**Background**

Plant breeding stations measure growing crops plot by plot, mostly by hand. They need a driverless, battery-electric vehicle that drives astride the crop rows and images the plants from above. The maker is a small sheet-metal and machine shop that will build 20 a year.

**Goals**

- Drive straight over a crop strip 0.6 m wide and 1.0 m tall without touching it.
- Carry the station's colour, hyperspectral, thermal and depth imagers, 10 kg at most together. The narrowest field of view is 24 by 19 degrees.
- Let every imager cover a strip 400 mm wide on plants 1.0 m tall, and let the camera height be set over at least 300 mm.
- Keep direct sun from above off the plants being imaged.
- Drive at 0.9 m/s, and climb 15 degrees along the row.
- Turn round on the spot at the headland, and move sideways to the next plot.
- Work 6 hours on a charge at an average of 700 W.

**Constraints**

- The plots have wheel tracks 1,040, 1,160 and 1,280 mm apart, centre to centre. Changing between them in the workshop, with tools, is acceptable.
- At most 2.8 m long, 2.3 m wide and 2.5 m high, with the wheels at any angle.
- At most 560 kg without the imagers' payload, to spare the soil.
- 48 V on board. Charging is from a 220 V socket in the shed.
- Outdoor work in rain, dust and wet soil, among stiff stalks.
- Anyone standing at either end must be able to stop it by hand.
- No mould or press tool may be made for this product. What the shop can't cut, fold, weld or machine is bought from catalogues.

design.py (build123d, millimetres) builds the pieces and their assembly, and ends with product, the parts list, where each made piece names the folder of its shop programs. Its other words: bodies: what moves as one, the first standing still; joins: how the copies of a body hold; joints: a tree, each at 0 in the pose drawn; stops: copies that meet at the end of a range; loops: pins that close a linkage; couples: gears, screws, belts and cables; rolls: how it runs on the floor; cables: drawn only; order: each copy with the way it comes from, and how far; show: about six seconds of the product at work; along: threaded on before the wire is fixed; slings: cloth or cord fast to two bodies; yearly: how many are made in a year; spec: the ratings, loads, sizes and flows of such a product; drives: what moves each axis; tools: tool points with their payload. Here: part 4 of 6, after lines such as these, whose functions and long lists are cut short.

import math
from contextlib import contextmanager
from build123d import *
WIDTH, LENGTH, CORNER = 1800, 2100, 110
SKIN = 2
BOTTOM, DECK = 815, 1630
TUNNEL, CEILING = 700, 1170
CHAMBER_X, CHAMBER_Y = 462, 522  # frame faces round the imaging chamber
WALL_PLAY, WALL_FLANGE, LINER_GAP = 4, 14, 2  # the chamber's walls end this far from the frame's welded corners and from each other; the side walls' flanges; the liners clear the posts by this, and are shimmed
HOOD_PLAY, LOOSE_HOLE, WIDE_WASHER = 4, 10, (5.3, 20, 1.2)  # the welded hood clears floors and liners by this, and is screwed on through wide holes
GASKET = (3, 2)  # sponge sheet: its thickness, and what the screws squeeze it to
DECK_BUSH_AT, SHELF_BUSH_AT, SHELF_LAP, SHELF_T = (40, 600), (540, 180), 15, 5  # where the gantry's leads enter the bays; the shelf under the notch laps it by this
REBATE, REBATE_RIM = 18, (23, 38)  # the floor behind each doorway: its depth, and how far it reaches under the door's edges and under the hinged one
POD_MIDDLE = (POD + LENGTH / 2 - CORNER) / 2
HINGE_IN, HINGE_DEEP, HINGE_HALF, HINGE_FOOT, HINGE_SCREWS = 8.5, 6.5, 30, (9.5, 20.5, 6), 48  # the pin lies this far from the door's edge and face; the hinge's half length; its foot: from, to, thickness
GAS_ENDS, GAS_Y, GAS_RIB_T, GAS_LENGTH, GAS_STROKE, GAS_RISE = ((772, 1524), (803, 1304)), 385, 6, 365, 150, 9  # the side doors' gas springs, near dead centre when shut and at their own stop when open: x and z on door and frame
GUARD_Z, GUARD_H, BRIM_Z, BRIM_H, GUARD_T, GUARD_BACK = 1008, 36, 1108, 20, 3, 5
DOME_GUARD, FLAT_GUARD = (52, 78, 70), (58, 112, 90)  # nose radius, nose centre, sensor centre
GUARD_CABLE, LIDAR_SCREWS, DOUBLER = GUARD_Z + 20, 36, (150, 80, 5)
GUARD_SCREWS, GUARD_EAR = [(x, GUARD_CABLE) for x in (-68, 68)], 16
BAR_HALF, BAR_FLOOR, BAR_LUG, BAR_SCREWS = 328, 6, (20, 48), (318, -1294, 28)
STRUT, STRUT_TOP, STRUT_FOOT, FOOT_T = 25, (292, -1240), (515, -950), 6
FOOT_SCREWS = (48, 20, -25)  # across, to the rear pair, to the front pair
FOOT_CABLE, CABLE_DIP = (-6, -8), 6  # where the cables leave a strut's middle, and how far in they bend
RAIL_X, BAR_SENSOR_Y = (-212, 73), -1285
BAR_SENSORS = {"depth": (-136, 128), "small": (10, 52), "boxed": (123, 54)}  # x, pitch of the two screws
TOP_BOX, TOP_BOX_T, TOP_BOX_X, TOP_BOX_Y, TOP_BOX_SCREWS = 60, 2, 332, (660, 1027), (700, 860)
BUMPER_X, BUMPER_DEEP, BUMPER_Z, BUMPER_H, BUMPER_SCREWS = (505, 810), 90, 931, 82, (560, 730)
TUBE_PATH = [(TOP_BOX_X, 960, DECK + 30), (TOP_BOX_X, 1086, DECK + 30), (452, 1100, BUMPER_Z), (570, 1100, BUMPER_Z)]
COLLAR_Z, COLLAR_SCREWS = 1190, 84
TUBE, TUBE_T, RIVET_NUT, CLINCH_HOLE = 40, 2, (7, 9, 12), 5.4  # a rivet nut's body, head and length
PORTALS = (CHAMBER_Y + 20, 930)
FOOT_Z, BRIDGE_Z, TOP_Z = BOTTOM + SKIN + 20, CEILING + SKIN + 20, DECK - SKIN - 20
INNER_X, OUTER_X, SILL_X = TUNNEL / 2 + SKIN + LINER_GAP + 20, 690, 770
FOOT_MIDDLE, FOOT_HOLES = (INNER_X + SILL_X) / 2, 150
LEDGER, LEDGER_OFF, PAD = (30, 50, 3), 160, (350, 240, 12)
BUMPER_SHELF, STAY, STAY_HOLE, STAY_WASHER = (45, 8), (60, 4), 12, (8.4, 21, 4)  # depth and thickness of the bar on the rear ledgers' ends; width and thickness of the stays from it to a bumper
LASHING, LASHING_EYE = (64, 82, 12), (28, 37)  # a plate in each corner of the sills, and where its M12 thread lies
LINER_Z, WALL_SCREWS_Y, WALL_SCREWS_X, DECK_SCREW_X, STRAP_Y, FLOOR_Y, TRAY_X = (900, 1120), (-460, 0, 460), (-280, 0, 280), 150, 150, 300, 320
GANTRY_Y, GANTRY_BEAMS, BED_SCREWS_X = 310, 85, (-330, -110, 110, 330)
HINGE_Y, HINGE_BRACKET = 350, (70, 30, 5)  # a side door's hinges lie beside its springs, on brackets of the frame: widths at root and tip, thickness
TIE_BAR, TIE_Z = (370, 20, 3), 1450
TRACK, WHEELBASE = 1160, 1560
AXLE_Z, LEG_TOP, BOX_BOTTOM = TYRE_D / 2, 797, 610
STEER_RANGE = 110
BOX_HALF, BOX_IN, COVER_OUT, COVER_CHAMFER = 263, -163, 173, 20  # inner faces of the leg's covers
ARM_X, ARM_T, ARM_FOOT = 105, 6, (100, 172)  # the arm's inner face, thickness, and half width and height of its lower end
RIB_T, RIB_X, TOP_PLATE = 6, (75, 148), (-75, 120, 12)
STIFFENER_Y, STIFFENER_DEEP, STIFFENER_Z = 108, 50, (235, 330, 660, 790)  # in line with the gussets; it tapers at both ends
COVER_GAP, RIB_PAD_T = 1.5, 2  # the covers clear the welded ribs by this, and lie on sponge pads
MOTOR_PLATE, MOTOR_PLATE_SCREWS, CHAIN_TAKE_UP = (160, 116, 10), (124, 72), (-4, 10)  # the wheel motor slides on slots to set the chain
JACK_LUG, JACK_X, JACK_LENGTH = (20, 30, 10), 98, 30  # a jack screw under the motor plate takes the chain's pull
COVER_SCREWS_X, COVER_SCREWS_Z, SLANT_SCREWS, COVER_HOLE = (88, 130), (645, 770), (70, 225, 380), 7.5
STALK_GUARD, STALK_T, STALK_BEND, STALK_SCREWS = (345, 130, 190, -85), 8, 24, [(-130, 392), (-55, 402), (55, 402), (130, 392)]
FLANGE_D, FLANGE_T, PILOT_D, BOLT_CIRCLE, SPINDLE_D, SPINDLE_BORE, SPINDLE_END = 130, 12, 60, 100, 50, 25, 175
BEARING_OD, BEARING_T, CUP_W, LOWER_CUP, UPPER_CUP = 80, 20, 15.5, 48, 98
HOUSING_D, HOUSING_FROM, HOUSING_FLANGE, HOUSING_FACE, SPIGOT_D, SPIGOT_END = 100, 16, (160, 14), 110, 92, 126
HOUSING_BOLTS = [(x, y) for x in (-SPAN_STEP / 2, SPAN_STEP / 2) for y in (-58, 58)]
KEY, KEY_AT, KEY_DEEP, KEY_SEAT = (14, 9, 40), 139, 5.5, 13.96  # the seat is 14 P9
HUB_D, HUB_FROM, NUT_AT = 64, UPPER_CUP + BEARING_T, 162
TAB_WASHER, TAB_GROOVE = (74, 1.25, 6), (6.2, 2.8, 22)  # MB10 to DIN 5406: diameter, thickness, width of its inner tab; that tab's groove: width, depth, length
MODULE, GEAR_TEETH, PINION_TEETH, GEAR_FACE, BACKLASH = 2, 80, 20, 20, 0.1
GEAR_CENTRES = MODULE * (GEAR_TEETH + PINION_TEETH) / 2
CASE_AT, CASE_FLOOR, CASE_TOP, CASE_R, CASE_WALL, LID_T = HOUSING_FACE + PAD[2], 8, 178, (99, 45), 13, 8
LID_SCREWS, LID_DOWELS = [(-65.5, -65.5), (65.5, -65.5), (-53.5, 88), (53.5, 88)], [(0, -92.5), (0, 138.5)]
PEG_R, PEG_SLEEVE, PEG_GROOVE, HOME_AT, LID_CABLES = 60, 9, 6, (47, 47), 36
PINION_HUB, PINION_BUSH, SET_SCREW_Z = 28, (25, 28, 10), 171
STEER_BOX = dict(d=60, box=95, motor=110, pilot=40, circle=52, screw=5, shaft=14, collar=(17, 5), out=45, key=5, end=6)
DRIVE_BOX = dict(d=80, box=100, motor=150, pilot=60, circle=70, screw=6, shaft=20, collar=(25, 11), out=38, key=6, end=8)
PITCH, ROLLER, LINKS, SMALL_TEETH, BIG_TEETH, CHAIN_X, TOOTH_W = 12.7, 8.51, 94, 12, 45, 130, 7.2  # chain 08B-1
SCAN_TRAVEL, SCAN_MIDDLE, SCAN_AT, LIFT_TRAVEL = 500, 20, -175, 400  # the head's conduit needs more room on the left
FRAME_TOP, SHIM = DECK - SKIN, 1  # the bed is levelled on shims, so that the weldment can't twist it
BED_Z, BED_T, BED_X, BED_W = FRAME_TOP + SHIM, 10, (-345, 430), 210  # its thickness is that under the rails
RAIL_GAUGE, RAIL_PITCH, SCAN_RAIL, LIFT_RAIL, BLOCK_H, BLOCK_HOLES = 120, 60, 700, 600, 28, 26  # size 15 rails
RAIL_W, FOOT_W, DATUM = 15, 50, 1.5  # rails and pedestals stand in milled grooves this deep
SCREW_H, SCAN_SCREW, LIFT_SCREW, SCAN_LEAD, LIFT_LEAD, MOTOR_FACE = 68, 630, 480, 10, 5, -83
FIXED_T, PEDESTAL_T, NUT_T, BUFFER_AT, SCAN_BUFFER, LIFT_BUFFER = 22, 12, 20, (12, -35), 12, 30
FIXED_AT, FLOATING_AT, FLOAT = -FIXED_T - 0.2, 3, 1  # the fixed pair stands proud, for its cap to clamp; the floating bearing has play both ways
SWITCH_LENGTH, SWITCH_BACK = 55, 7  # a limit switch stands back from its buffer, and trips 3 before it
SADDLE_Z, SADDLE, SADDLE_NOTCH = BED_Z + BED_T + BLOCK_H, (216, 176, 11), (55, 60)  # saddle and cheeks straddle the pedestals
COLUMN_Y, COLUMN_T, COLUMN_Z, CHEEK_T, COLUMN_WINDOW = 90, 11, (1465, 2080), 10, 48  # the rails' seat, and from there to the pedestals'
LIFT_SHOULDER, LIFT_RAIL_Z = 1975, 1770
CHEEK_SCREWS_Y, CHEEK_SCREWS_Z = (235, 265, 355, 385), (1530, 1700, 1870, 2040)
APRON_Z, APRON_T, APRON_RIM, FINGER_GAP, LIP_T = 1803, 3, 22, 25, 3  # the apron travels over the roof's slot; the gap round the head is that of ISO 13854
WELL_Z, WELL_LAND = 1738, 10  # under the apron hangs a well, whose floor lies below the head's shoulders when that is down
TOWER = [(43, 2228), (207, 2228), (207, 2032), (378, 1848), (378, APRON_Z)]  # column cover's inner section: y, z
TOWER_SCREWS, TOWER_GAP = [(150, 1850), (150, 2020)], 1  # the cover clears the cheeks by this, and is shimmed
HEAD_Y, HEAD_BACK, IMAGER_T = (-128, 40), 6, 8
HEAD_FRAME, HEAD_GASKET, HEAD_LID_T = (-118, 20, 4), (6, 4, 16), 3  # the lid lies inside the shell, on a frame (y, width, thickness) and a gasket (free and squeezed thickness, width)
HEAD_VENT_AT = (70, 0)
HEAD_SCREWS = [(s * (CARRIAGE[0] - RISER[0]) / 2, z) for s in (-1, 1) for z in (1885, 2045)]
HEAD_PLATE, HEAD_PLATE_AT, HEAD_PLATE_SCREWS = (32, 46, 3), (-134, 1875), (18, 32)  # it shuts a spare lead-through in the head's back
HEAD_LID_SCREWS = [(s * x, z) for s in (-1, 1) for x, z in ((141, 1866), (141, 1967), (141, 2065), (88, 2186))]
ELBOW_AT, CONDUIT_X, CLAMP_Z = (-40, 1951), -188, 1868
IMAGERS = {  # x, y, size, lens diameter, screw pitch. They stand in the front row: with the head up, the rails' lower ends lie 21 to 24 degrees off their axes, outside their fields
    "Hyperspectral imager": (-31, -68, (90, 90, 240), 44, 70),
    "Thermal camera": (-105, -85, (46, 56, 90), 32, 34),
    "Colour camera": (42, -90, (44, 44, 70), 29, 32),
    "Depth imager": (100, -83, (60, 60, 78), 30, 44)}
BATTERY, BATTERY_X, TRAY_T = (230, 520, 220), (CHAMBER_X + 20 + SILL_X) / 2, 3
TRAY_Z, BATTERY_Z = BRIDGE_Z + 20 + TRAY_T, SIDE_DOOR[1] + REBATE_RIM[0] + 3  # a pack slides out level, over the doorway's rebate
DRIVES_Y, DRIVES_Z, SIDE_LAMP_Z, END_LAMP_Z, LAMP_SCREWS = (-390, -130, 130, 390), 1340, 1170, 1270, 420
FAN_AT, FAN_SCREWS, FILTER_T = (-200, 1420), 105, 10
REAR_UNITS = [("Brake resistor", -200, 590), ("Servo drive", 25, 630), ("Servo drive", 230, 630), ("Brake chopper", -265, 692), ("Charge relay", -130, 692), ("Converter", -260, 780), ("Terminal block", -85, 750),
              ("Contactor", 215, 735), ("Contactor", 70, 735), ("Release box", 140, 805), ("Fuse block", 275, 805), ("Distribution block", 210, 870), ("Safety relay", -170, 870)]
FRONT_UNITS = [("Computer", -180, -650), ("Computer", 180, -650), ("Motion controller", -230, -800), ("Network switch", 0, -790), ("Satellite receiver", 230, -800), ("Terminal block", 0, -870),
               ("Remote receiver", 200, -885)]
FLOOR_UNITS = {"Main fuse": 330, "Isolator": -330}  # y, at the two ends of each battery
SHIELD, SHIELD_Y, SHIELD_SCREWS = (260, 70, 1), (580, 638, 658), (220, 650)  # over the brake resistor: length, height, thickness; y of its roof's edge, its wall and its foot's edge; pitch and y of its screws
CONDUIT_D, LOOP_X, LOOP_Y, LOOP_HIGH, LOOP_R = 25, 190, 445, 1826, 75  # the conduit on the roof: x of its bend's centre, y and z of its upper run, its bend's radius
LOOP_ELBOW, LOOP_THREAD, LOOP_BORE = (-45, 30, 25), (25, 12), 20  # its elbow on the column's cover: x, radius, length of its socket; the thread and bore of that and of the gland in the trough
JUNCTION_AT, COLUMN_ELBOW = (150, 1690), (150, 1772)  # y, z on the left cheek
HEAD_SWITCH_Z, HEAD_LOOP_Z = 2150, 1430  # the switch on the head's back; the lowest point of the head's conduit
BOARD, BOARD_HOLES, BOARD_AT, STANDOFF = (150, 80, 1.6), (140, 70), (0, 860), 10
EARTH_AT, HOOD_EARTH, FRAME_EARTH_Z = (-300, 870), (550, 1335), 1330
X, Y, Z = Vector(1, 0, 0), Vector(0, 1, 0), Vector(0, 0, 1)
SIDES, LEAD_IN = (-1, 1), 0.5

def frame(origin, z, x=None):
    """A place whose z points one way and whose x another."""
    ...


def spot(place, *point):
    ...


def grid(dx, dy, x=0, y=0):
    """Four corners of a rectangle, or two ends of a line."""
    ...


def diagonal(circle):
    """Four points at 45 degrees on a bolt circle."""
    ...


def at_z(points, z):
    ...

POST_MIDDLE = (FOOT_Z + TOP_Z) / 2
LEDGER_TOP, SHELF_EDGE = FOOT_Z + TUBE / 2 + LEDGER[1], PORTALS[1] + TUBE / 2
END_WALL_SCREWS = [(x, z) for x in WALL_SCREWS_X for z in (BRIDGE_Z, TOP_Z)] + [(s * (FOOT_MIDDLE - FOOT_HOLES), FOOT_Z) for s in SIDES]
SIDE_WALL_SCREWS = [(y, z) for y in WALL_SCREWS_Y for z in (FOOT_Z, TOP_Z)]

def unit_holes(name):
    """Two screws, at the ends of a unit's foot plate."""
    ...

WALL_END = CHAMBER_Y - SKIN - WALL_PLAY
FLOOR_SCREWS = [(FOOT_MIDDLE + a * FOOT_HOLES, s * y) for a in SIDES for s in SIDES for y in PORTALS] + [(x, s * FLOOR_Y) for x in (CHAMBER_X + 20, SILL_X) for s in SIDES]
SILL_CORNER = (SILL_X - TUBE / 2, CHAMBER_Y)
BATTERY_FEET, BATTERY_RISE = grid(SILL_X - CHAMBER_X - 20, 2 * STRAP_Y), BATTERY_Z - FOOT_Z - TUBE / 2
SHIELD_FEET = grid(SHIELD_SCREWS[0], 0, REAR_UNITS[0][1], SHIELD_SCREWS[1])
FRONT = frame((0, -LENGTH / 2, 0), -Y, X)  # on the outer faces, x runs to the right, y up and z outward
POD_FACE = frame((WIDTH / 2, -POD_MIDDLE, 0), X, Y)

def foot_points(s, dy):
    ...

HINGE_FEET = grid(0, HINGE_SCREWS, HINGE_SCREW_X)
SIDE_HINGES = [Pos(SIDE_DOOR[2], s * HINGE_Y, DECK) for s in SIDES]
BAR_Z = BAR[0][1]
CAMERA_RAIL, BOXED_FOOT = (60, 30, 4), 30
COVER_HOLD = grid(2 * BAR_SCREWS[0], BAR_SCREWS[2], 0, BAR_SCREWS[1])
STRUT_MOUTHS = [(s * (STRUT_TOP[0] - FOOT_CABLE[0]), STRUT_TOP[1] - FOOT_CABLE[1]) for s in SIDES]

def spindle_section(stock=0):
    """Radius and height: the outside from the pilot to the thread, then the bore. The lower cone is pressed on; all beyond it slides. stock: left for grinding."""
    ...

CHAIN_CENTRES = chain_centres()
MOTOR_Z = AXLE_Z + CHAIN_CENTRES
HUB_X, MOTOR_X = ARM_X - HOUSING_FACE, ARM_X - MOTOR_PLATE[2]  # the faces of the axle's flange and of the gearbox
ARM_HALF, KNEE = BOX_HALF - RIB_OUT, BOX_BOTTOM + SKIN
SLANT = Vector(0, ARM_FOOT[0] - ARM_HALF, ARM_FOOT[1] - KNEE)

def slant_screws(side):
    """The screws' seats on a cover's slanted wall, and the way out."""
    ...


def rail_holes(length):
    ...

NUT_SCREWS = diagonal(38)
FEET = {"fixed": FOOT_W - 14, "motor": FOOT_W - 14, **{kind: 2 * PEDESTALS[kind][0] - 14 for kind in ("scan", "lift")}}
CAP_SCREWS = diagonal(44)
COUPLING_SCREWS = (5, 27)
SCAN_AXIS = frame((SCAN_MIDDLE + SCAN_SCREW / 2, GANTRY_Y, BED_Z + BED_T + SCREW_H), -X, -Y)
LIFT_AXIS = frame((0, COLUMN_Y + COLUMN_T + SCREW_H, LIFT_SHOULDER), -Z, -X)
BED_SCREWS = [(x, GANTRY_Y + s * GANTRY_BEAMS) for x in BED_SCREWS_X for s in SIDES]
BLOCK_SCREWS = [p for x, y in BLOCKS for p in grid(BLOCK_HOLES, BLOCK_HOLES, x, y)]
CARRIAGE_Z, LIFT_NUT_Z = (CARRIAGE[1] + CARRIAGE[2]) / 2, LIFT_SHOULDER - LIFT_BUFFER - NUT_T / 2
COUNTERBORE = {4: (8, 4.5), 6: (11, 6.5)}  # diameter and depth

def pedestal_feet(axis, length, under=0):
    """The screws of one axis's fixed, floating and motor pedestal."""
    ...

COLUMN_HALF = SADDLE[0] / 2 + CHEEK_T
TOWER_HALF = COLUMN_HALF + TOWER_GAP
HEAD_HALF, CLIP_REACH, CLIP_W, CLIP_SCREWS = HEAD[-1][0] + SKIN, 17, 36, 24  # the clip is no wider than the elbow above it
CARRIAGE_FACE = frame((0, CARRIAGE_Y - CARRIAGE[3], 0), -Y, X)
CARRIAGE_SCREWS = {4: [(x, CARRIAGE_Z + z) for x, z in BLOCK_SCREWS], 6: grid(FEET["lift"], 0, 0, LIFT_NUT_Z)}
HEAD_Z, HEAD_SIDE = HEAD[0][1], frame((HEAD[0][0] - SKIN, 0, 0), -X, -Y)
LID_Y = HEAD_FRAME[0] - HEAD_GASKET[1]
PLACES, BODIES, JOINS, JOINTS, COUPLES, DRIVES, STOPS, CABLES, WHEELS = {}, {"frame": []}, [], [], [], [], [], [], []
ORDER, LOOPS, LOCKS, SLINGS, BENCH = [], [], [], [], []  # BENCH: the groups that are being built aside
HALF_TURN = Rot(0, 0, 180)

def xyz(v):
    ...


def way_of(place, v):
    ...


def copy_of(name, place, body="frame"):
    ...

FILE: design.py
def step(names, way=None, travel=60, **words):
    """One step of the assembly; way is a direction, or a list of moves from the place outward."""
    if isinstance(way, list):
        words["path"] = [xyz(v) for v in way]
    elif way is not None:
        words.update({"from": xyz(Vector(way).normalized()), "travel": travel})
    (BENCH[-1] if BENCH else ORDER).append({"put": names, **words})


def put(name, place, way=None, travel=60, body="frame", **joins):
    """Places one copy in a step of its own; weld=[...], press=[...] and so on join it to others."""
    step([copy := copy_of(name, place, body)], way, travel)
    JOINS.extend([copy, other, kind] for kind, others in joins.items() for other in others)
    return copy


def screws(name, points, out, body="frame", place=Pos(), travel=0, onward=(), **words):
    """Screws whose heads bear at the points, driven from the direction out; onward: the rest of their way out."""
    out, travel = way_of(place, out), travel or int(name.rpartition("x")[2]) + 4
    step(names := [copy_of(name, frame(spot(place, *p), out), body) for p in points], [out * travel, *onward] if onward else out, travel, **words)
    return names


def washed_screws(name, points, out, place=Pos(), travel=0, washer="Wide washer", onward=(), **words):
    """Screws on wide washers, which span a loose hole."""
    way, t = way_of(place, out), {"Wide washer": WIDE_WASHER, "Stay washer": STAY_WASHER}[washer][2]
    step([copy_of(washer, frame(spot(place, *p), way)) for p in points], [way * travel, *onward] if onward else way, 10, **words)
    screws(name, [Vector(p) + out * t for p in points], out, place=place, travel=travel, onward=onward, **words)


def frame_screws(name, points, out, grip, place=Pos(), travel=0, how=screws):
    """Screws through a grip into the frame, which is drilled in a jig after welding; their rivet nuts are set as soon as it is coated."""
    way, nuts = way_of(place, out), []
    for p in (spot(place, *point) - way * grip for point in points):
        nuts.append(copy_of("Rivet nut", frame(p, way)))
        JOINS.append([nuts[-1], next(member for member, seat in NUT_SEATS if (seat - p).length < 0.01), "crimp"])
    ORDER.insert(FRAME_STEPS, {"put": nuts, "from": xyz(way), "travel": 50})
    how(name, points, out, place=place, travel=travel)


@contextmanager
def group(name, way, travel=300, **words):
    BENCH.append([])
    yield
    steps = BENCH.pop()
    (BENCH[-1] if BENCH else ORDER).append({"group": name, "steps": steps})
    step(["@" + name], way, travel, **words)


def joint(name, kind, on, moves, at, axis, **words):
    JOINTS.append({"name": name, "type": kind, "on": on, "moves": moves, "at": xyz(at), "axis": xyz(axis), **words})


def weld_frame():
    """Four portals, joined by rails; MIG fillets all round."""
    beams, inner_posts, outer_posts, feet, tops, middle = {}, {}, {}, {}, [], sum(PORTALS) / 2
    for y in (-PORTALS[0], -PORTALS[1], PORTALS[0], PORTALS[1]):
        sy, outer = math.copysign(1, y), abs(y) == PORTALS[1]
        if outer:
            tops = [put("Short rail", frame((s * OUTER_X, sy * middle, TOP_Z), Z, Y), Z, weld=[beams[sy * PORTALS[0]]]) for s in SIDES]
            ties = {s: put("Short rail", frame((s * INNER_X, sy * middle, BRIDGE_Z), Z, Y), Z, weld=[inner_posts[s]]) for s in SIDES}
        elif beams:
            tops = [put("Long rail", frame((s * x, 0, TOP_Z), Z, Y * -s), Z, weld=[beams[-y]]) for s in SIDES for x in (CHAMBER_X + 20, OUTER_X)]
            rails = {s: [put("Long rail", frame((s * x, 0, FOOT_Z), Z, Y * -s), -Z, weld=[feet[s, -y]]) for x in (CHAMBER_X + 20, SILL_X)] for s in SIDES}
            for s in SIDES:
                put("Gantry beam", Pos(0, GANTRY_Y + s * GANTRY_BEAMS, TOP_Z), Z, weld=tops[::2])
            put("Cable shelf", Pos(), X, weld=[tops[2]])
            for turn, rail in ((HALF_TURN, tops[1]), (Pos(), tops[3])):
                for s in SIDES:
                    put("Spring hanger", turn * Pos(0, s * (GAS_Y + GAS_RIB_T / 2)), way_of(turn, X - Z), weld=[rail])
                    put("Hinge bracket", turn * Pos(0, s * HINGE_Y, DECK - REBATE - SKIN), way_of(turn, X), weld=[rail])
        beams[y] = put("Top beam", frame((0, y, TOP_Z), Z, X * sy), Y * sy, weld=tops)  # the threads in its near wall face the chamber
        for s in SIDES:
            posts = [put("Post", frame((s * x, y, POST_MIDDLE), X * -s, Z), Y * sy, weld=[beams[y]] + ([ties[s]] if x == INNER_X and outer else [])) for x in (INNER_X, OUTER_X)]
            if outer:
                put("Tie bar", frame((s * (INNER_X - TUBE / 2), sy * middle, TIE_Z), X * -s, Y), X * -s, weld=[inner_posts[s], posts[0]])
            else:
                put("Tie bar", frame((s * (INNER_X - TUBE / 2 + 1 + TIE_BAR[0] / 2), y + sy * TUBE / 2, TIE_Z), Y * sy, X), Y * sy, weld=posts)
            inner_posts[s], outer_posts[s] = posts
            feet[s, y] = put("Foot tube", frame((s * FOOT_MIDDLE, y, FOOT_Z), Z, X * sy), -Z, weld=posts + (rails[s] if y == PORTALS[0] else []))
        put("Bridge beam", frame((0, y, BRIDGE_Z), Z, X * sy), Y * sy, weld=list(inner_posts.values()))
    for sx in SIDES:
        for sy in SIDES:
            ledgers = [put("Ledger", frame((sx * TRACK / 2 + s * LEDGER_OFF, sy * sum(PORTALS) / 2, FOOT_Z + TUBE / 2 + LEDGER[1] / 2), Z, Y), Z, weld=[feet[sx, sy * y] for y in PORTALS]) for s in SIDES]
            put("Leg pad", Pos(sx * TRACK / 2, sy * WHEELBASE / 2, LEG_TOP + HOUSING_FACE), Z, weld=ledgers)
            put("Lashing plate", frame((sx * SILL_CORNER[0], sy * SILL_CORNER[1], FOOT_Z + (LASHING[2] - TUBE) / 2), Z * sx * sy, X * sx), -Z, weld=[rails[sx][1], feet[sx, sy * PORTALS[0]]])
        put("Bumper shelf", frame((0, 0, LEDGER_TOP - BUMPER_SHELF[1] / 2), Z * sx, X * sx), Y, weld=ledgers + [outer_posts[sx]])


def spindle_unit(place, fixed, turning):
    """Housing, cups, seal, cones and spindle."""
    up, down = way_of(place, Z), Rot(180, 0, 0)
    housing = put("Bearing housing", place, body=fixed)
    if fixed == "frame":
        put("Leg boot", place * Pos(0, 0, BOTTOM + SKIN - LEG_TOP), -up, 20, press=[housing])
    lower, upper = place * Pos(0, 0, LOWER_CUP) * down, place * Pos(0, 0, UPPER_CUP)
    step([cup := copy_of("Bearing cup", lower, fixed), cone := copy_of("Bearing cone", lower, turning)], -up, 45)
    put("Shaft seal", place * Pos(0, 0, HOUSING_FROM), -up, 20, fixed, press=[housing])
    spindle = put("Spindle", place, -up, 180, turning, press=[cone])
    step([top_cup := copy_of("Bearing cup", upper, fixed), copy_of("Bearing cone", upper, turning)], up, 90)
    JOINS.extend([[cup, housing, "press"], [top_cup, housing, "press"]])
    if fixed != "frame":  # at a wheel, the far end lies in the chain case, and no cable needs the bore
        put("Hub seal", place * Pos(0, 0, SPIGOT_END) * down, up, 60, fixed, press=[housing])
        put("Bore plug", place * Pos(0, 0, spindle_section()[0][0][1]) * down, -up, 20, turning, press=[spindle])
    put("Spindle key", place * frame((SPINDLE_D / 2 - KEY_DEEP, 0, KEY_AT), X, Z), [way_of(place, X * 6), up * 60], body=turning, press=[spindle])


CORNERS = {"front left": (-1, -1), "front right": (1, -1), "rear left": (-1, 1), "rear right": (1, 1)}
STEER_MOTOR = frame((0, GEAR_CENTRES, CASE_TOP + LID_T), -Z, Y)
DRIVE_MOTOR = frame((MOTOR_X, 0, MOTOR_Z), X, Z)


def lock_spindle(place, body):
    """The nut sets the bearings, and the washer's tab keeps it so."""
    put("Tab washer", place * Pos(0, 0, NUT_AT), way_of(place, Z), 30, body)
    put("Spindle nut", place * Pos(0, 0, NUT_AT + TAB_WASHER[1]), way_of(place, Z), 30, body)


def steering_place(sx, sy):
    return Pos(sx * TRACK / 2, sy * WHEELBASE / 2, LEG_TOP) * Rot(0, 0, 90 + 90 * sy)


def leg_place(sx, sy):
    return Pos(sx * TRACK / 2, sy * WHEELBASE / 2) * Rot(0, 0, 90 - 90 * sx)


def fit_steering(corner):
    place, leg, rotor = steering_place(*CORNERS[corner]), f"leg {corner}", f"steering pinion {corner}"
    with group(f"steering spindle {corner}", -Z, 220):
        spindle_unit(place, "frame", leg)
    case = put("Gear case", place, Z, 70)
    put("Pinion bush", place * Pos(0, GEAR_CENTRES, CASE_AT), Z, 20, press=[case])
    screws("Cap screw M10x35", at_z(HOUSING_BOLTS, CASE_AT + CASE_FLOOR), Z, place=place)
    with group(f"steering gear {corner}", Z, 80):
        gear = put("Steering gear", place, body=leg)
        put("Stop sleeve", place * Pos(0, -PEG_R, NUT_AT), Z, 10, leg)
        screws("Cap screw M12x25", [(0, -PEG_R, NUT_AT + PEG_SLEEVE)], Z, leg, place)  # its head is the hard stop
        screws("Cap screw M8x16", [(*HOME_AT, NUT_AT)], Z, leg, place)  # the home switch's target
    lock_spindle(place, leg)
    for point in LID_DOWELS:
        put("Lid dowel", place * Pos(*point, CASE_TOP - 10), Z, 20, press=[case])
    mesh = Rot(0, 0, 180 / PINION_TEETH)
    with group(f"steering drive {corner}", Z, 70):
        lid = put("Gear lid", place)
        put("Lid bush", place * Pos(0, 0, CASE_TOP + LID_T), Z, 20, press=[lid])
        step([motor := copy_of("Steering gearmotor", place * STEER_MOTOR), shaft := copy_of("Steering gearmotor shaft", place * Pos(STEER_MOTOR.position) * mesh * Rot(180, 0, 0), rotor)], Z, 55)
        screws("Cap screw M5x16", [(x, y + GEAR_CENTRES, CASE_TOP) for x, y in diagonal(STEER_BOX["circle"])], -Z, place=place)
        pinion = put("Steering pinion", place * Pos(0, GEAR_CENTRES) * mesh, -Z, 50, rotor)
        screws("Set screw M5x6", [(0.01 - STEER_BOX["shaft"] / 2 - 6, 0, SET_SCREW_Z)], -X, rotor, place * Pos(0, GEAR_CENTRES) * mesh, 60)
        put("Home switch", place * frame((*HOME_AT, NUT_AT + 10), -Z), Z, 20)
        put("Thin nut", place * Pos(*HOME_AT, CASE_TOP + LID_T), Z, 50)
    screws("Cap screw M5x20", at_z(LID_SCREWS, CASE_TOP + LID_T), Z, place=place)
    joint(f"steer {corner}", "hinge", "frame", leg, place.position, Z, range=[-STEER_RANGE, STEER_RANGE])
    joint(rotor, "hinge", "frame", rotor, (place * STEER_MOTOR).position, Z)
    COUPLES.append({"follows": rotor, "drive": f"steer {corner}", "ratio": -GEAR_TEETH / PINION_TEETH, "between": [pinion, gear]})
    DRIVES.append({"joint": f"steer {corner}", "by": [motor, shaft], "rated": 110, "peak": 220, "speed": 90})  # 1.27 N m at 100:1; the drive limits it to twice that


def fit_leg(corner):
    place, leg, wheel, rotor = leg_place(*CORNERS[corner]), f"leg {corner}", f"wheel {corner}", f"drive sprocket {corner}"
    out, ahead, hub, line = way_of(place, X), way_of(place, Y), place * frame((HUB_X, 0, AXLE_Z), X, Z), place * frame((CHAIN_X, 0, AXLE_Z), X, Z)
    with group(f"leg frame {corner}", -Z, 30):
        arm = put("Leg arm", place, body=leg)
        top = put("Leg top plate", place, -out, body=leg, weld=[arm])
        put("Jack lug", place, -out, body=leg, weld=[arm])
        pads = []
        for s in SIDES:
            put("Leg gusset", place * Pos(0, s * STIFFENER_Y), -out, body=leg, weld=[arm, top])
            put("Leg stiffener", place * Pos(0, s * STIFFENER_Y), out, body=leg, weld=[arm])
            down = Vector(0, s * SLANT.Y, SLANT.Z).normalized()
            on_end = lambda off, t: place * Pos(0, s * (ARM_HALF + off + t / 2) - t / 2)
            on_slant = lambda off, t: place * frame(Vector(0, s * ARM_HALF, KNEE) + slant_screws(s)[1] * (off + t / 2), X.cross(down), X)
            for rib, sponge, at in (("Leg end rib", "End rib pad", on_end), ("Leg slant rib", "Slant rib pad", on_slant)):
                pads.append((sponge, at(RIB_T, RIB_PAD_T), ahead * s, put(rib, at(0, RIB_T), ahead * s, body=leg, weld=[arm])))
        for sponge, at, way, rib in pads:
            put(sponge, at, way, 20, leg, glue=[rib])
    screws("Cap screw M12x25", at_z(diagonal(BOLT_CIRCLE), LEG_TOP - TOP_PLATE[2]), -Z, leg, place)
    with group(f"hub {corner}", -out, 90):
        spindle_unit(hub, leg, wheel)
    screws("Cap screw M10x20", at_z(HOUSING_BOLTS, HOUSING_FACE + ARM_T), Z, leg, hub)
    big = put("Wheel sprocket", line, out, 70, wheel)
    lock_spindle(hub, wheel)
    mount, clamps = place * DRIVE_MOTOR, at_z(grid(*MOTOR_PLATE_SCREWS[::-1]), MOTOR_PLATE[2] + ARM_T)
    with group(f"wheel motor {corner}", -out, 200):
        put("Motor plate", mount, body=leg)
        step([motor := copy_of("Drive gearmotor", mount, leg), shaft := copy_of("Drive gearmotor shaft", mount, rotor)], -out, 45)
        screws("Cap screw M6x20", at_z(diagonal(DRIVE_BOX["circle"]), MOTOR_PLATE[2]), Z, leg, mount)
    step([copy_of("Plate washer", mount * Pos(*p), leg) for p in clamps], out, 10)
    screws("Cap screw M8x20", [(x, y, z + 1.6) for x, y, z in clamps], Z, leg, mount)
    screws("Cap screw M8x30", [(JACK_X, 0, MOTOR_Z - MOTOR_PLATE[1] / 2 - JACK_LENGTH)], -Z, leg, place)  # with those four slack, it lifts the motor until the chain has 5 mm of play
    small = put("Motor sprocket", line * Pos(CHAIN_CENTRES, 0), out, 45, rotor)
    put("Sprocket washer", line * Pos(CHAIN_CENTRES, 0, TOOTH_W / 2), out, 10, rotor)
    screws("Cap screw M8x16", [(CHAIN_CENTRES, 0, TOOTH_W / 2 + 1.5)], Z, rotor, line)
    step([chain := copy_of("Chain", line, leg)], in_place="threaded")
    put("Stalk guard", place, -out, 200, leg)
    screws("Cap screw M8x16", [(ARM_X - STALK_T, y, z) for y, z in STALK_SCREWS], -X, leg, place)
    with group(f"leg box {corner}", -out, 290):
        band = put("Leg box", place, body=leg)
        put("Leg box top", place * Pos(0, 0, LEG_TOP), Z, 20, leg, weld=[band])
        put("Leg box floor", place * Pos(0, 0, BOX_BOTTOM), -Z, 20, leg, weld=[band])
    with group(f"chain cover {corner}", out, 80):
        half = put("Chain cover A", place, body=leg)
        put("Chain cover B", place, ahead, 20, leg, weld=[half])
    for s in SIDES:
        screws("Flanged screw M6x10", [(x, s * (BOX_HALF + SKIN), z) for x in COVER_SCREWS_X for z in COVER_SCREWS_Z], Y * s, leg, place)
        screws("Flanged screw M6x10", *slant_screws(s), leg, place)
    with group(f"tyre and rim {corner}", -out, 200):
        step([rim := copy_of("Rim", hub, wheel), tyre := copy_of("Tyre", hub, wheel)])
    screws("Hexagon bolt M12x16", at_z(diagonal(BOLT_CIRCLE), -4), -Z, wheel, hub, 100)
    joint(wheel, "hinge", leg, wheel, hub.position, X)
    joint(rotor, "hinge", leg, rotor, (place * DRIVE_MOTOR).position, X)
    COUPLES.append({"follows": rotor, "drive": wheel, "between": [small, big], "belt": chain})
    DRIVES.append({"joint": wheel, "by": [motor, shaft], "rated": 200, "peak": 340, "speed": 205, "brake": True})  # 2.39 N m at 93.75:1, less a tenth; 1 m/s at 3200 rpm; on 15 degrees of wet soil a rear wheel needs 195
    WHEELS.append([wheel, tyre])


def earth_point(stud, place, on):
    """A stud that is welded on and masked from the coat, with a ring lug and a lock nut."""
    out = way_of(place, Z)
    put(stud, place, out, 20, weld=[on])
    put("Earth lug", place * Pos(0, 0, 1), out, 20)
    put("Earth nut", place * Pos(0, 0, 2), out, 20)


EARTHS = {"hood": FRONT * frame((*HOOD_EARTH, -SKIN), -Z, Y), "tray": Pos(*EARTH_AT, TRAY_Z) * Rot(0, 0, -90), "frame": frame((INNER_X + TUBE / 2, PORTALS[1], FRAME_EARTH_Z), X, Z)}


def fit_unit(name, place, body="frame"):
    put(name, place, way_of(place, Z), 20, body)
    screws("Cap screw M4x10", at_z(unit_holes(name), 3), Z, body, place)


def clinch_nuts(sheet, units, t=TRAY_T):
    """Pressed into the back of a sheet; units: the names and places of what they will hold."""
    nuts = [copy_of("Clinch nut", place * frame((x, y, -t), -Z)) for name, place in units for x, y in unit_holes(name)]
    step(nuts, way_of(units[0][1], -Z), 10)
    JOINS.extend([nut, sheet, "press"] for nut in nuts)


def side_drive(sx, y):
    return frame((sx * CHAMBER_X, y, DRIVES_Z), X * sx, Z)


def tray_unit(name, k=0):
    x, y = [(x, y) for n, x, y in REAR_UNITS + FRONT_UNITS if n == name][k]
    return Pos(x, y, TRAY_Z)


def battery_place(sx):
    return Pos(sx * BATTERY_X, 0, BATTERY_Z)


BOARD_PLACE = Pos(*BOARD_AT, TRAY_Z + STANDOFF)


def floor_unit(name, sx):
    return Pos(sx * BATTERY_X, FLOOR_UNITS[name], BOTTOM + SKIN)


def fit_floor(sx):
    place, units = Rot(0, 0, 90 - 90 * sx) * Pos(0, 0, BOTTOM), [(name, floor_unit(name, sx)) for name in FLOOR_UNITS]
    with group(f"floor {sx}", -Z, 120):
        clinch_nuts(floor := put("Pod floor", place), units, SKIN)
        put("Skirt seal", place * Pos(0, 0, -BOTTOM), -Z, 20, glue=[floor])
        for unit in units:
            fit_unit(*unit)
    frame_screws("Button screw M5x12", at_z(FLOOR_SCREWS, 0), -Z, SKIN, place)


def fit_liners_and_electrics():
    for s in SIDES:
        turn = Rot(0, 0, 90 - 90 * s)
        liner = put("Tunnel liner", turn, -Z, 380)
        put("Liner seal", turn, Y * s, 20, glue=[liner])
        for a in SIDES:
            for y, inward in zip(PORTALS, (Y, -Y)):
                put("Liner shim", turn * frame((a * (TUNNEL / 2 + SKIN), y, 0), X * a, Y * a), way_of(turn, inward), 40)
            frame_screws("Button screw M5x16", [(a * TUNNEL / 2, y, z) for y in PORTALS for z in LINER_Z], X * -a, SKIN + LINER_GAP, turn)
        wall = turn * frame((0, CHAMBER_Y, 0), -Y, X)
        with group(f"chamber end {s}", [Y * -s * 40, -Z * 850]):
            put("Chamber end wall", wall)
            put("Lamp bar", wall * Pos(0, END_LAMP_Z, SKIN), Y * -s, 20)
            screws("Button screw M5x10", at_z(grid(LAMP_SCREWS, 0, 0, END_LAMP_Z), 0), -Z, place=wall)
            put("Fan", wall * frame((*FAN_AT, 0), -Z, X), Y * s, 20)
            put("Fan filter", wall * Pos(*FAN_AT, SKIN), Y * -s, 20)
            screws("Button screw M4x20", at_z(grid(FAN_SCREWS, FAN_SCREWS, *FAN_AT), SKIN + FILTER_T), Z, place=wall)
        frame_screws("Button screw M5x12", at_z(END_WALL_SCREWS, SKIN), Z, SKIN, wall, 60)
    for s in SIDES:
        wall = frame((s * CHAMBER_X, 0, 0), X * -s, Y * -s)
        with group(f"chamber side {s}", [X * -s * 12, -Z * 850]):
            clinch_nuts(sheet := put("Chamber side wall", wall), [("Servo drive", side_drive(s, y)) for y in DRIVES_Y], SKIN)
            put("Lamp bar", wall * Pos(0, SIDE_LAMP_Z, SKIN), X * -s, 20)
            screws("Button screw M5x10", at_z(grid(LAMP_SCREWS, 0, 0, SIDE_LAMP_Z), 0), -Z, place=wall)
            for a in SIDES:
                put("Corner seal", Pos(s * (CHAMBER_X - SKIN - WALL_FLANGE + 6), a * WALL_END) * Rot(0, 0, 90 - 90 * a), Y * a, 10, glue=[sheet])
        frame_screws("Button screw M5x12", at_z(SIDE_WALL_SCREWS, SKIN), Z, SKIN, wall, 60)
        base = battery_place(s)
        tray = put("Battery tray", base, X * s, 340)
        frame_screws("Button screw M5x12", at_z(BATTERY_FEET, SKIN - BATTERY_RISE), Z, SKIN, base)
        pack = put("Battery", base, X * s, 300)
        for y in (-STRAP_Y, STRAP_Y):
            step([strap := copy_of("Battery strap", base * Pos(0, y))], in_place="tied")
            JOINS.extend([strap, other, "tie"] for other in (pack, tray))
        for y in DRIVES_Y:
            fit_unit("Servo drive", side_drive(s, y))
    for name, units, s in (("Power tray", REAR_UNITS, 1), ("Computer tray", FRONT_UNITS, -1)):
        with group(name.lower(), [Z * 5, Y * s * 450]):
            tray = put(name, Pos(0, 0, TRAY_Z - TRAY_T))
            if s > 0:
                earth_point("Earth stud", EARTHS["tray"], tray)
            clinch_nuts(tray, [(unit, Pos(x, y, TRAY_Z)) for unit, x, y in units])
            for unit, x, y in units:
                fit_unit(unit, Pos(x, y, TRAY_Z))
            if s > 0:
                step(nuts := [copy_of("Clinch nut", frame((x, y, TRAY_Z - TRAY_T), -Z)) for x, y in SHIELD_FEET], -Z, 10)
                JOINS.extend([nut, tray, "press"] for nut in nuts)
                put("Heat shield", Pos(0, 0, TRAY_Z), Z, 80)
                screws("Button screw M4x8", at_z(SHIELD_FEET, TRAY_Z + SHIELD[2]), Z, travel=80)
                corners = grid(*BOARD_HOLES, *BOARD_AT)
                step([copy_of("Standoff", Pos(x, y, TRAY_Z)) for x, y in corners], Z, 10)
                screws("Button screw M3x6", at_z(corners, TRAY_Z - TRAY_T), -Z)
                put("Stop board", BOARD_PLACE, Z, 20)
                screws("Button screw M3x6", at_z(corners, TRAY_Z + STANDOFF + BOARD[2]), Z)
        for y in PORTALS:
            frame_screws("Button screw M5x12", [(a * TRAY_X, s * y, TRAY_Z) for a in SIDES], Z, TRAY_T, travel=120)


def fit_screw_axis(kind, axis, length, nut_at, fixed, carried):
    """A ball screw with its nut, pedestals, buffers, switches and servo, on the base plate that is there."""
    name, rotor, along, away = kind.capitalize(), f"{kind} screw", way_of(axis, Z), way_of(axis, Y)
    at = lambda z: axis * Pos(0, 0, z)
    reach = {"scan": SCAN_BUFFER, "lift": LIFT_BUFFER}[kind]
    with group(f"{kind} ball screw", away, 150):
        step([screw := copy_of(f"{name} screw", axis, rotor), nut := copy_of(f"{name} nut", at(nut_at), carried)])
        bracket = put(f"{name} nut bracket", at(nut_at), along, length + 20, carried)
        screws("Cap screw M5x25", at_z(NUT_SCREWS, nut_at - 10), -Z, carried, axis)
        with group(f"{kind} fixed end", -along, 60):
            near = put("Fixed pedestal", at(-FIXED_T), body=fixed)
            for z in (FIXED_AT + 8, FIXED_AT):
                step([copy_of("Fixed bearing outer", at(z), fixed), copy_of("Fixed bearing inner", at(z), rotor)], -along, 25)
            put("Bearing cap", at(FIXED_AT - 3), -along, 10, fixed)
            screws("Button screw M4x12", at_z(CAP_SCREWS, FIXED_AT - 3), -Z, fixed, axis)
        put("Thin nut", at(FIXED_AT - 6), -along, 30, rotor)
        put("Floating pedestal", at(length), along, 20, fixed)
        step([copy_of("Floating bearing outer", at(length + FLOATING_AT), fixed), inner := copy_of("Floating bearing inner", at(length + FLOATING_AT), rotor)], along, 20)
        JOINS.append([inner, screw, "press"])
        put("Circlip", at(length + FLOATING_AT + 8), along, 10, rotor)
        put("Bearing cap", at(length + PEDESTAL_T), along, 10, fixed)
        screws("Button screw M4x12", at_z(CAP_SCREWS, length + PEDESTAL_T + 3), Z, fixed, axis)
        buffers = []
        for z, s, thick in ((0, 1, FIXED_T), (length, -1, PEDESTAL_T)):
            buffers.append(put(f"{name} buffer", axis * frame((-BUFFER_AT[0], BUFFER_AT[1], z), Z * s), along * s, 12, fixed))
            put("Limit switch", axis * frame((*BUFFER_AT, z + s * (reach - SWITCH_BACK)), Z * s), along * -s, 56, fixed)
            put("Thin nut", axis * frame((*BUFFER_AT, z - s * thick), Z * -s, Y), along * -s, 45, fixed)
        coupling = put("Coupling", at(MOTOR_FACE + 14), -along, 20, rotor, clamp=[screw])
    feet, bolt = pedestal_feet(axis, length, {"scan": BED_T, "lift": COLUMN_T + DATUM}[kind]), {"scan": "Cap screw M6x20", "lift": "Cap screw M6x25"}[kind]
    screws(bolt, feet[0] + feet[1], -away, fixed, travel=50)
    put("Motor pedestal", at(MOTOR_FACE), -along, 20, fixed)
    screws(bolt, feet[2], -away, fixed, travel=50)
    step([motor := copy_of(f"{name} servo", at(MOTOR_FACE), fixed), shaft := copy_of(f"{name} servo shaft", at(MOTOR_FACE), rotor)], -along, 40)
    JOINS.append([coupling, shaft, "clamp"])
    screws("Cap screw M3x12", [(10.5, 4, MOTOR_FACE + 14 + z) for z in COUPLING_SCREWS], Y, rotor, axis, 50)
    screws("Cap screw M5x16", at_z(diagonal(70), MOTOR_FACE - 7), -Z, fixed, axis)
    return screw, nut, bracket, buffers, [motor, shaft]


def fit_rails(kind, places, length, blocks_at, fixed, carried):
    for place in places:
        up = way_of(place, Z)
        rail, blocks = copy_of(f"{kind} rail", place, fixed), [copy_of(f"{kind} block", place * Pos(blocks_at + s * RAIL_GAUGE / 2, 0), carried) for s in SIDES]
        step([rail, *blocks], up, 40)
        seats = [(x, 0, 9.7) for x in rail_holes(length)]
        screws("Cap screw M4x16", [p for p in seats if abs(p[0] - blocks_at) > 100], Z, fixed, place)
        screws("Cap screw M4x16", [p for p in seats if abs(p[0] - blocks_at) <= 100], Z, fixed, place, 40, aside={name: xyz(way_of(place, X * math.copysign(200, -blocks_at))) for name in blocks})


COLUMN = Pos(SCAN_AT, 0, 0)
JUNCTION = COLUMN * frame((-SADDLE[0] / 2, *JUNCTION_AT), X, Z)
HEAD_SWITCH = COLUMN * frame((0, HEAD_Y[1] - HEAD_BACK, HEAD_SWITCH_Z), -Y, X)
SCAN_ENDS = [SCAN_MIDDLE + s * SCAN_TRAVEL / 2 - SCAN_AT for s in SIDES]

def fit_gantry():
    put("Deck bush", Pos(*SHELF_BUSH_AT, FRAME_TOP), Z, 20, press=["Cable shelf-1"])
    step([copy_of("Bed shim", Pos(x, y, FRAME_TOP)) for x, y in BED_SCREWS], Z, 10)
    put("Bed", Pos(), Z, 40)
    frame_screws("Cap screw M5x25", at_z(BED_SCREWS, BED_Z + BED_T + DATUM), Z, BED_T + DATUM + SHIM)
    fit_rails("Scan", [Pos(SCAN_MIDDLE, GANTRY_Y + s * RAIL_GAUGE / 2, BED_Z + BED_T) for s in SIDES], SCAN_RAIL, SCAN_AT - SCAN_MIDDLE, "frame", "column")
    saddle = put("Saddle", COLUMN, Z, 30, "column")
    screws("Cap screw M4x16", at_z(BLOCK_SCREWS, SADDLE_Z + SADDLE[2]), Z, "column", COLUMN * Pos(0, GANTRY_Y))
    screw, nut, _, buffers, servo = fit_screw_axis("scan", SCAN_AXIS, SCAN_SCREW, SCAN_AXIS.position.X - SCAN_AT - NUT_T / 2, "frame", "column")
    screws("Cap screw M6x20", at_z(grid(0, FEET["scan"]), SADDLE_Z), -Z, "column", COLUMN * Pos(0, GANTRY_Y), 110)
    joint("scan", "slide", "frame", "column", (SCAN_AT, GANTRY_Y, SADDLE_Z), X, range=SCAN_ENDS)
    joint("scan screw", "hinge", "frame", "scan screw", SCAN_AXIS.position, X)
    COUPLES.append({"follows": "scan screw", "drive": "scan", "ratio": -360 / SCAN_LEAD, "between": [screw, nut], "unit": True})
    DRIVES.append({"joint": "scan", "by": servo, "rated": 350, "peak": 600, "speed": 200, "brake": True})  # 0.64 N m on a lead of 10
    STOPS.extend({"joint": "scan", "at": at, "between": [saddle, rubber]} for at, rubber in zip(SCAN_ENDS[::-1], buffers))
    with group("column with lift", Z, 260):
        put("Column plate", COLUMN, body="column")
        fit_rails("Lift", [COLUMN * frame((s * RAIL_GAUGE / 2, COLUMN_Y, LIFT_RAIL_Z), -Y, Z) for s in SIDES], LIFT_RAIL, CARRIAGE_Z - LIFT_RAIL_Z, "column", "head")
        screw, nut, bracket, buffers, servo = fit_screw_axis("lift", COLUMN * LIFT_AXIS, LIFT_SCREW, LIFT_BUFFER, "column", "head")
        put("Lift carriage", COLUMN, -Y, 30, "head")
        for d, name in ((4, "Cap screw M4x12"), (6, "Cap screw M6x16")):
            screws(name, at_z(CARRIAGE_SCREWS[d], -COUNTERBORE[d][1]), Z, "head", COLUMN * CARRIAGE_FACE, 30)
        for s, name in zip(SIDES, ("Cheek left", "Cheek right")):
            with group(name.lower(), X * s, 80):
                put(name, COLUMN * Pos(s * COLUMN_HALF, 0), body="column")
                if s < 0:
                    put("Conduit elbow", COLUMN * frame((-COLUMN_HALF, *COLUMN_ELBOW), -X, -Y), -X, 20, "column")
                    fit_unit("Junction box", JUNCTION, "column")
            screws("Countersunk screw M5x20", [(s * COLUMN_HALF, COLUMN_Y + COLUMN_T / 2, z) for z in CHEEK_SCREWS_Z], X * s, "column", COLUMN)
    for s in SIDES:
        screws("Cap screw M5x20", [(s * COLUMN_HALF, y, SADDLE_Z + SADDLE[2] / 2) for y in CHEEK_SCREWS_Y], X * s, "column", COLUMN)
    joint("lift", "slide", "column", "head", (SCAN_AT, COLUMN_Y, CARRIAGE_Z), Z, range=[-LIFT_TRAVEL, 0])
    joint("lift screw", "hinge", "column", "lift screw", (COLUMN * LIFT_AXIS).position, Z)
    COUPLES.append({"follows": "lift screw", "drive": "lift", "ratio": -360 / LIFT_LEAD, "between": [screw, nut], "unit": True})
    DRIVES.append({"joint": "lift", "by": servo, "rated": 700, "peak": 1200, "speed": 100, "brake": True})  # 0.64 N m on a lead of 5; the drive keeps the peak to what the fixed bearings take
    STOPS.extend({"joint": "lift", "at": at, "between": [bracket, rubber]} for at, rubber in zip((0, -LIFT_TRAVEL), buffers))


def fit_conduit(name, place, body="frame"):
    """An end fitting of the conduit on the roof, with its nut."""
    out = way_of(place, Z)
    put(name, place, out, 20, body)
    put("Gland nut", place * Pos(0, 0, -SKIN - 6), -out, 20, body)


def fit_tower():
    with group("column cover", Z, 450):
        back = put("Tower back", COLUMN, body="column")
        sides = [put("Tower side", COLUMN * Pos(s * (TOWER_HALF + SKIN / 2) - SKIN / 2, 0), X * s, 20, "column", weld=[back]) for s in SIDES]
        put("Tower front", COLUMN, -Y, 20, "column", weld=[back, *sides])
        apron = put("Tower apron", COLUMN, -Z, 60, "column", weld=sides)
        well = put("Well wall", COLUMN, -Z, 80, "column", weld=[apron])
        floor = put("Well floor", COLUMN, -Z, 20, "column", weld=[well])
        for z, way, sheet in ((APRON_Z + APRON_T, [Z * 2, -Y * 300], apron), (WELL_Z - SKIN - LIP_T, -Z, floor)):
            put("Apron lip", COLUMN * Pos(0, 0, z), way, 20, "column", glue=[sheet])
        fit_conduit("Loop elbow", COLUMN * frame((LOOP_ELBOW[0], TOWER[-1][0] + SKIN, LOOP_HIGH), Y, X), "column")
    for s in SIDES:
        put("Tower shim", COLUMN * Pos(s * (COLUMN_HALF + TOWER_GAP / 2), 0), -Y, 100, "column")
        screws("Button screw M4x12", [(s * (TOWER_HALF + SKIN), y, z) for y, z in TOWER_SCREWS], X * s, "column", COLUMN)
    for s, side in zip(SIDES, ("Left", "Right")):  # springs in their cases keep the blinds taut
        step([band := copy_of(f"{side} blind", Pos(), "column")], in_place="threaded")
        JOINS.extend([band, other, "glue"] for other in (f"Blind case-{1 + (s > 0)}", apron))
        SLINGS.append([band, "frame", "column"])
    with group("head box", -Y, 40):
        shell = put("Head shell", COLUMN, body="head")
        put("Head back", COLUMN, Y, 20, "head", weld=[shell])
        put("Imager plate", COLUMN, -Z, 20, "head", weld=[shell, "Head back-1"])
        rim = put("Head frame", COLUMN, -Y, 20, "head", weld=[shell, "Imager plate-1"])
        put("Head gasket", COLUMN, -Y, 20, "head", glue=[rim])
        put("Vent plug", COLUMN * frame((*HEAD_VENT_AT, HEAD_Z), -Z), -Z, 20, "head")
        side = COLUMN * HEAD_SIDE * Pos(-ELBOW_AT[0], 0)
        panel_device("Conduit elbow", side * Pos(0, ELBOW_AT[1]), "head")
        put("Conduit clip", side * frame((0, CLAMP_Z, 0), -Y, X), -X, 20, "head")
        screws("Button screw M4x10", at_z(grid(CLIP_SCREWS, 0, 0, CLAMP_Z), -SKIN), -Z, "head", side, 40, onward=[Z * 40, -Y * 150])
        put("Head plate gasket", plate := COLUMN * frame((HEAD_PLATE_AT[0], HEAD_Y[1], HEAD_PLATE_AT[1]), Y, X), Y, 10, "head")
        put("Head plate", plate * Pos(0, 0, GASKET[1]), Y, 10, "head")
        screws("Button screw M4x12", at_z(grid(*HEAD_PLATE_SCREWS), GASKET[1] + HEAD_PLATE[2]), Z, "head", plate)
        put("Head switch", HEAD_SWITCH, -Y, 170, "head")
        screws("Cap screw M4x8", at_z(unit_holes("Head switch"), 3), Z, "head", HEAD_SWITCH, 170)
    screws("Cap screw M6x16", [(x, HEAD_Y[1] - HEAD_BACK, z) for x, z in HEAD_SCREWS], -Y, "head", COLUMN, 200)
    for name in ("Colour camera", "Hyperspectral imager", "Thermal camera", "Depth imager"):
        x, y, _, _, pitch = IMAGERS[name]
        put(name, COLUMN * Pos(x, y, HEAD_Z + IMAGER_T), [Z * 30, -Y * 170], body="head")
        screws("Cap screw M4x16", at_z(grid(pitch, pitch, x, y)[::3], HEAD_Z), -Z, "head", COLUMN)
    put("Head lid", COLUMN, -Y, 20, "head")
    screws("Button screw M4x12", [(x, LID_Y - HEAD_LID_T, z) for x, z in HEAD_LID_SCREWS], -Y, "head", COLUMN)


def panel_device(name, place, body="frame"):
    """A button, lamp or gland in a 22 mm hole, with its nut."""
    out = way_of(place, Z)
    if name == "Stop button":
        put("Stop ring", place, out, 10)
        step([copy_of(name, place), copy_of("Stop button head", place)], out, 55)
    else:
        put(name, place, out, 55, body)
    put("Panel nut", place * Pos(0, 0, -SKIN - 6), -out, 55 if body != "frame" else 130, body)


def guard_place(sx, sy):
    """On the face of a corner wall: x along it, y outward, z up."""
    return frame((sx * (WIDTH - CORNER) / 2, sy * (LENGTH - CORNER) / 2, 0), Z, (sy, -sx, 0))


def lidar_seat(sx, sy):
    """Under the guard's floor: a dome lidar sits down in its guard, a scanner on top of it."""
    return guard_place(sx, sy) * (Pos(0, DOME_GUARD[2], GUARD_Z) if sx != sy else Pos(0, FLAT_GUARD[2], GUARD_Z + GUARD_H - GUARD_T))


def fit_guard(corner):
    sx, sy = CORNERS[corner]
    place, dome = guard_place(sx, sy), sx != sy
    kind, out = ("Dome guard", "Scanner guard")[not dome], way_of(place, Y)
    seat = lidar_seat(sx, sy)
    put("Guard doubler", place * frame((0, -SKIN, 0), -Y, X), [-out * 4, Z * 150, X * -sx * 50, -out * 200])
    with group(f"lidar {corner}", out, 30):
        back = put(f"{kind} back", place * frame((0, GUARD_BACK, 0), -Y, X))
        band = put(f"{kind} band", place * Pos(0, 0, GUARD_Z), out, 20, weld=[back])
        put(f"{kind} floor", place * Pos(0, 0, seat.position.Z), -Z, 40, weld=[band, back])
        if dome:
            step([copy_of("Dome lidar", seat * Pos(0, 0, GUARD_T)), copy_of("Lidar dome", seat * Pos(0, 0, GUARD_T))], Z, 45)
        else:
            brim = put(f"{kind} brim", place * Pos(0, 0, BRIM_Z), out, 20, weld=[back])
            put(f"{kind} roof", place * Pos(0, 0, BRIM_Z + BRIM_H - GUARD_T), Z, 20, weld=[brim, back])
            put("Laser scanner", seat * Pos(0, 0, GUARD_T), [Z, out * 100])
        screws("Button screw M3x8", at_z(grid(LIDAR_SCREWS, LIDAR_SCREWS), 0), -Z, place=seat)
    screws("Flanged screw M6x12", [(x, GUARD_BACK, z) for x, z in GUARD_SCREWS], Y, place=place)
    put("Guard bush", place * frame((0, -SKIN - DOUBLER[2], GUARD_CABLE), -Y), -out, 70, press=[back])


def strut_place(s):
    top, foot = Vector(s * STRUT_TOP[0], STRUT_TOP[1], BAR_Z), Vector(s * STRUT_FOOT[0], STRUT_FOOT[1], DECK + FOOT_T)
    return frame((top + foot) / 2, Z.cross(top - foot), top - foot)


def foot_place(s):
    """The left foot is the right one turned over."""
    return Pos(s * STRUT_FOOT[0], STRUT_FOOT[1], DECK + FOOT_T / 2) * Rot(0, 90 - 90 * s, 0) * Pos(0, 0, -FOOT_T / 2)


def fit_sensor_bar():
    with group("sensor bar", Z, 30):
        floor = put("Bar floor", Pos())
        put("Camera rail", Pos(0, BAR_SENSOR_Y, BAR_Z - CAMERA_RAIL[1] / 2), -Z, 20, weld=[floor])
        for s in SIDES:
            strut = put("Bar strut", strut_place(s), -Z, 20, weld=[floor])
            put("Strut foot", foot_place(s), -Z, 20, weld=[strut])
        for name, points in (("Bar bush", [(x, BAR_SENSOR_Y) for x, _ in BAR_SENSORS.values()]), ("Strut bush", STRUT_MOUTHS)):
            for point in points:
                put(name, Pos(*point, BAR_Z + BAR_FLOOR), Z, 20, press=[floor])
        with group("bar cover", Z, 30):  # it lifts off to lay the cameras' cables
            cover = put("Bar cover", Pos())
            for s in SIDES:
                cap = put("Bar cap", Pos(s * (BAR_HALF + SKIN / 2) - SKIN / 2, 0), X * s, 20, weld=[cover])
                put("Bar lug", Pos(s * BAR_SCREWS[0], BAR_SCREWS[1], BAR_Z + BAR_FLOOR), -Z, 20, weld=[cap])
        screws("Button screw M4x12", at_z(COVER_HOLD, BAR_Z), -Z)
        for name, key in (("Depth camera", "depth"), ("Front camera", "small")):
            x, pitch = BAR_SENSORS[key]
            put(name, seat := Pos(x, BAR_SENSOR_Y, BAR_Z - CAMERA_RAIL[1]), -Z, 20)
            screws("Cap screw M4x8", at_z(grid(pitch, 0), -3), -Z, place=seat)
        put("Boxed camera", seat := Pos(BAR_SENSORS["boxed"][0], BAR_SENSOR_Y, BAR_Z), -Z, 20)
        screws("Cap screw M4x8", at_z(grid(BAR_SENSORS["boxed"][1], 0, 0, BOXED_FOOT), -3), -Z, place=seat)
    screws("Button screw M5x8", [(x, y, DECK - SKIN) for s in SIDES for x, y in foot_points(s, FOOT_SCREWS[2])], -Z)
    for s, foot in zip(SIDES, ("Strut foot-1", "Strut foot-2")):
        put("Strut bush", frame((s * (STRUT_FOOT[0] + FOOT_CABLE[0]), STRUT_FOOT[1] + FOOT_CABLE[1], DECK - SKIN), -Z), -Z, 20, press=[foot])


def fit_rear_arm(s):
    top, low = Pos(s * TOP_BOX_X, 0, DECK + TOP_BOX / 2), Pos(0, LENGTH / 2, BUMPER_Z) * Rot(0, 90 - 90 * s, 0)
    with group(f"rear arm {s}", Y, 30):
        tube = put(("Rear tube left", "Rear tube right")[s > 0], Pos())
        upper, lower = (Vector(s * x, y, z) for x, y, z in TUBE_PATH[1:3])
        collar = put("Top box collar", top * frame((0, TOP_BOX_Y[1], 0), Y, X), -Y, 80, weld=[tube])
        box = put("Top box", top, -Y, 80, weld=[collar])
        put("Top box cap", top * frame((0, TOP_BOX_Y[0], 0), -Y, X), -Y, 20, weld=[box])
        for y in TOP_BOX_SCREWS:
            put("Rivet nut", frame((s * TOP_BOX_X, y, DECK), -Z), -Z, 20, crimp=[box])
        wrap = put("Bumper wrap", low, X * s, 80, weld=[tube])
        put("Bumper back", low, -Y, 20, weld=[wrap])
        for a in SIDES:
            put("Bumper lid", low * Pos(0, 0, a * (BUMPER_H - SKIN) / 2), Z * a * s, 20, weld=[wrap])
        clamp = frame(upper + (lower - upper) * (upper.Z - COLLAR_Z) / (upper.Z - lower.Z), upper - lower, Y.cross(upper - lower))
        put("Clamp cap", clamp * HALF_TURN, way_of(clamp, -Y), 30, clamp=[tube])
        put("Clamp body", clamp, way_of(clamp, Y), 30, clamp=[tube])
        screws("Cap screw M6x25", [(x, 12, 0) for x, _ in grid(COLLAR_SCREWS, 0)], Y, place=clamp)
    screws("Button screw M5x12", [(s * TOP_BOX_X, y, DECK - SKIN) for y in TOP_BOX_SCREWS], -Z)
    for x in BUMPER_SCREWS:
        put("Bumper stay", Pos(s * x, 0), -Y, 60)
    washed_screws("Cap screw M8x16", [(s * x, LENGTH / 2 - SKIN - STAY[1], BUMPER_Z) for x in BUMPER_SCREWS], -Y, travel=130, washer="Stay washer")


def swing(pin, axis, moving, fixed, length):
    """How far a door opens about its pin, until a strut between a point on it and a fixed one is so long."""
    a, b = (v - axis * v.dot(axis) for v in (moving - pin, fixed - pin))
    between = math.degrees(math.acos((a.dot(a) + b.dot(b) - length ** 2) / (2 * a.length * b.length)))
    return round(between - math.degrees(math.atan2(b.cross(a).dot(axis), b.dot(a))), 2)


def hinge_pin(hinge):
    """A point on a hinge's pin, and the axis about which its door opens."""
    return spot(hinge, HINGE_IN, 0, -HINGE_DEEP), way_of(hinge, -Y)


def fit_hinges(body, leaf, hinges):
    """Two concealed friction hinges, whose wings are welded on before coating and take their pins after."""
    for hinge in hinges:
        step([fixed := copy_of("Hinge leaf", hinge), wing := copy_of("Hinge wing", hinge, body)], way_of(hinge, -Z), 30)
        JOINS.append([wing, leaf, "weld"])
    return [fixed, wing]


def hang_door(body, leaf, rebate, hinges, friction, lock, opens):
    """The hinges' feet are screwed on the rebate from behind. The door shuts on the rebate's floor, behind which the lock's cam turns."""
    for hinge in hinges:
        screws("Button screw M5x8", at_z(HINGE_FEET, -REBATE - SKIN), -Z, place=hinge, travel=80)
    LOCKS.append((lock, body))
    joint(body, "hinge", "frame", body, *hinge_pin(hinge), range=[0, opens], after={f"{body} lock": 90}, holds_by=friction)  # a side door is held by its gas springs, and only steadied by its hinges
    joint(f"{body} lock", "hinge", body, f"{body} lock", lock.position, way_of(lock, Z), range=[0, 90], holds_by=[f"Lock cam-{len(LOCKS)}", f"Lock-{len(LOCKS)}"])
    STOPS.append({"joint": body, "at": 0, "between": [leaf, rebate]})


def strut(names, door, place, length, opens, copies_of):
    """A stay or gas spring from a door to the frame, as two bodies; place: at the door's end, x along it and z along its pins. Its own end stop ends the door's swing."""
    (outer, inner), axis = names, xyz(way_of(place, Z))
    joint(outer, "hinge", door, outer, place.position, axis)
    joint(inner, "slide", outer, inner, spot(place, length, 0, 0), way_of(place, X))
    LOOPS.append({"between": [inner, "frame"], "at": xyz(spot(place, length, 0, 0)), "axis": axis})
    STOPS.append({"joint": door, "at": opens, "between": copies_of})


def seal_door(name, place, rebate):
    """It is stuck on the coated rebate, with the door open."""
    step([seal := copy_of(name, place)], in_place="threaded")
    JOINS.append([seal, rebate, "glue"])


def fit_lock(place, body="frame"):
    put("Lock", place, way_of(place, Z), 25, body)
    put("Lock nut", place * Pos(0, 0, -SKIN - 4), way_of(place, -Z), 90, body)


SIDE_DOORS, REAR_FACE = {"door right": Pos(), "door left": HALF_TURN}, HALF_TURN * FRONT
SIDE_SWING = swing(*hinge_pin(SIDE_HINGES[0]), *[Vector(x, 0, z) for x, z in GAS_ENDS], GAS_LENGTH)
UPRIGHT_DOORS = [("Front", "Long", "front door", FRONT, 15)] + [
    ("Pod", "Short", f"door {corner}", Rot(0, 0, 180 * (k > 8)) * Pos(0, 2 * POD_MIDDLE * (k % 8 == 5)) * POD_FACE, k) for corner, k in (("front right", 1), ("rear right", 5), ("rear left", 9), ("front left", 13))]
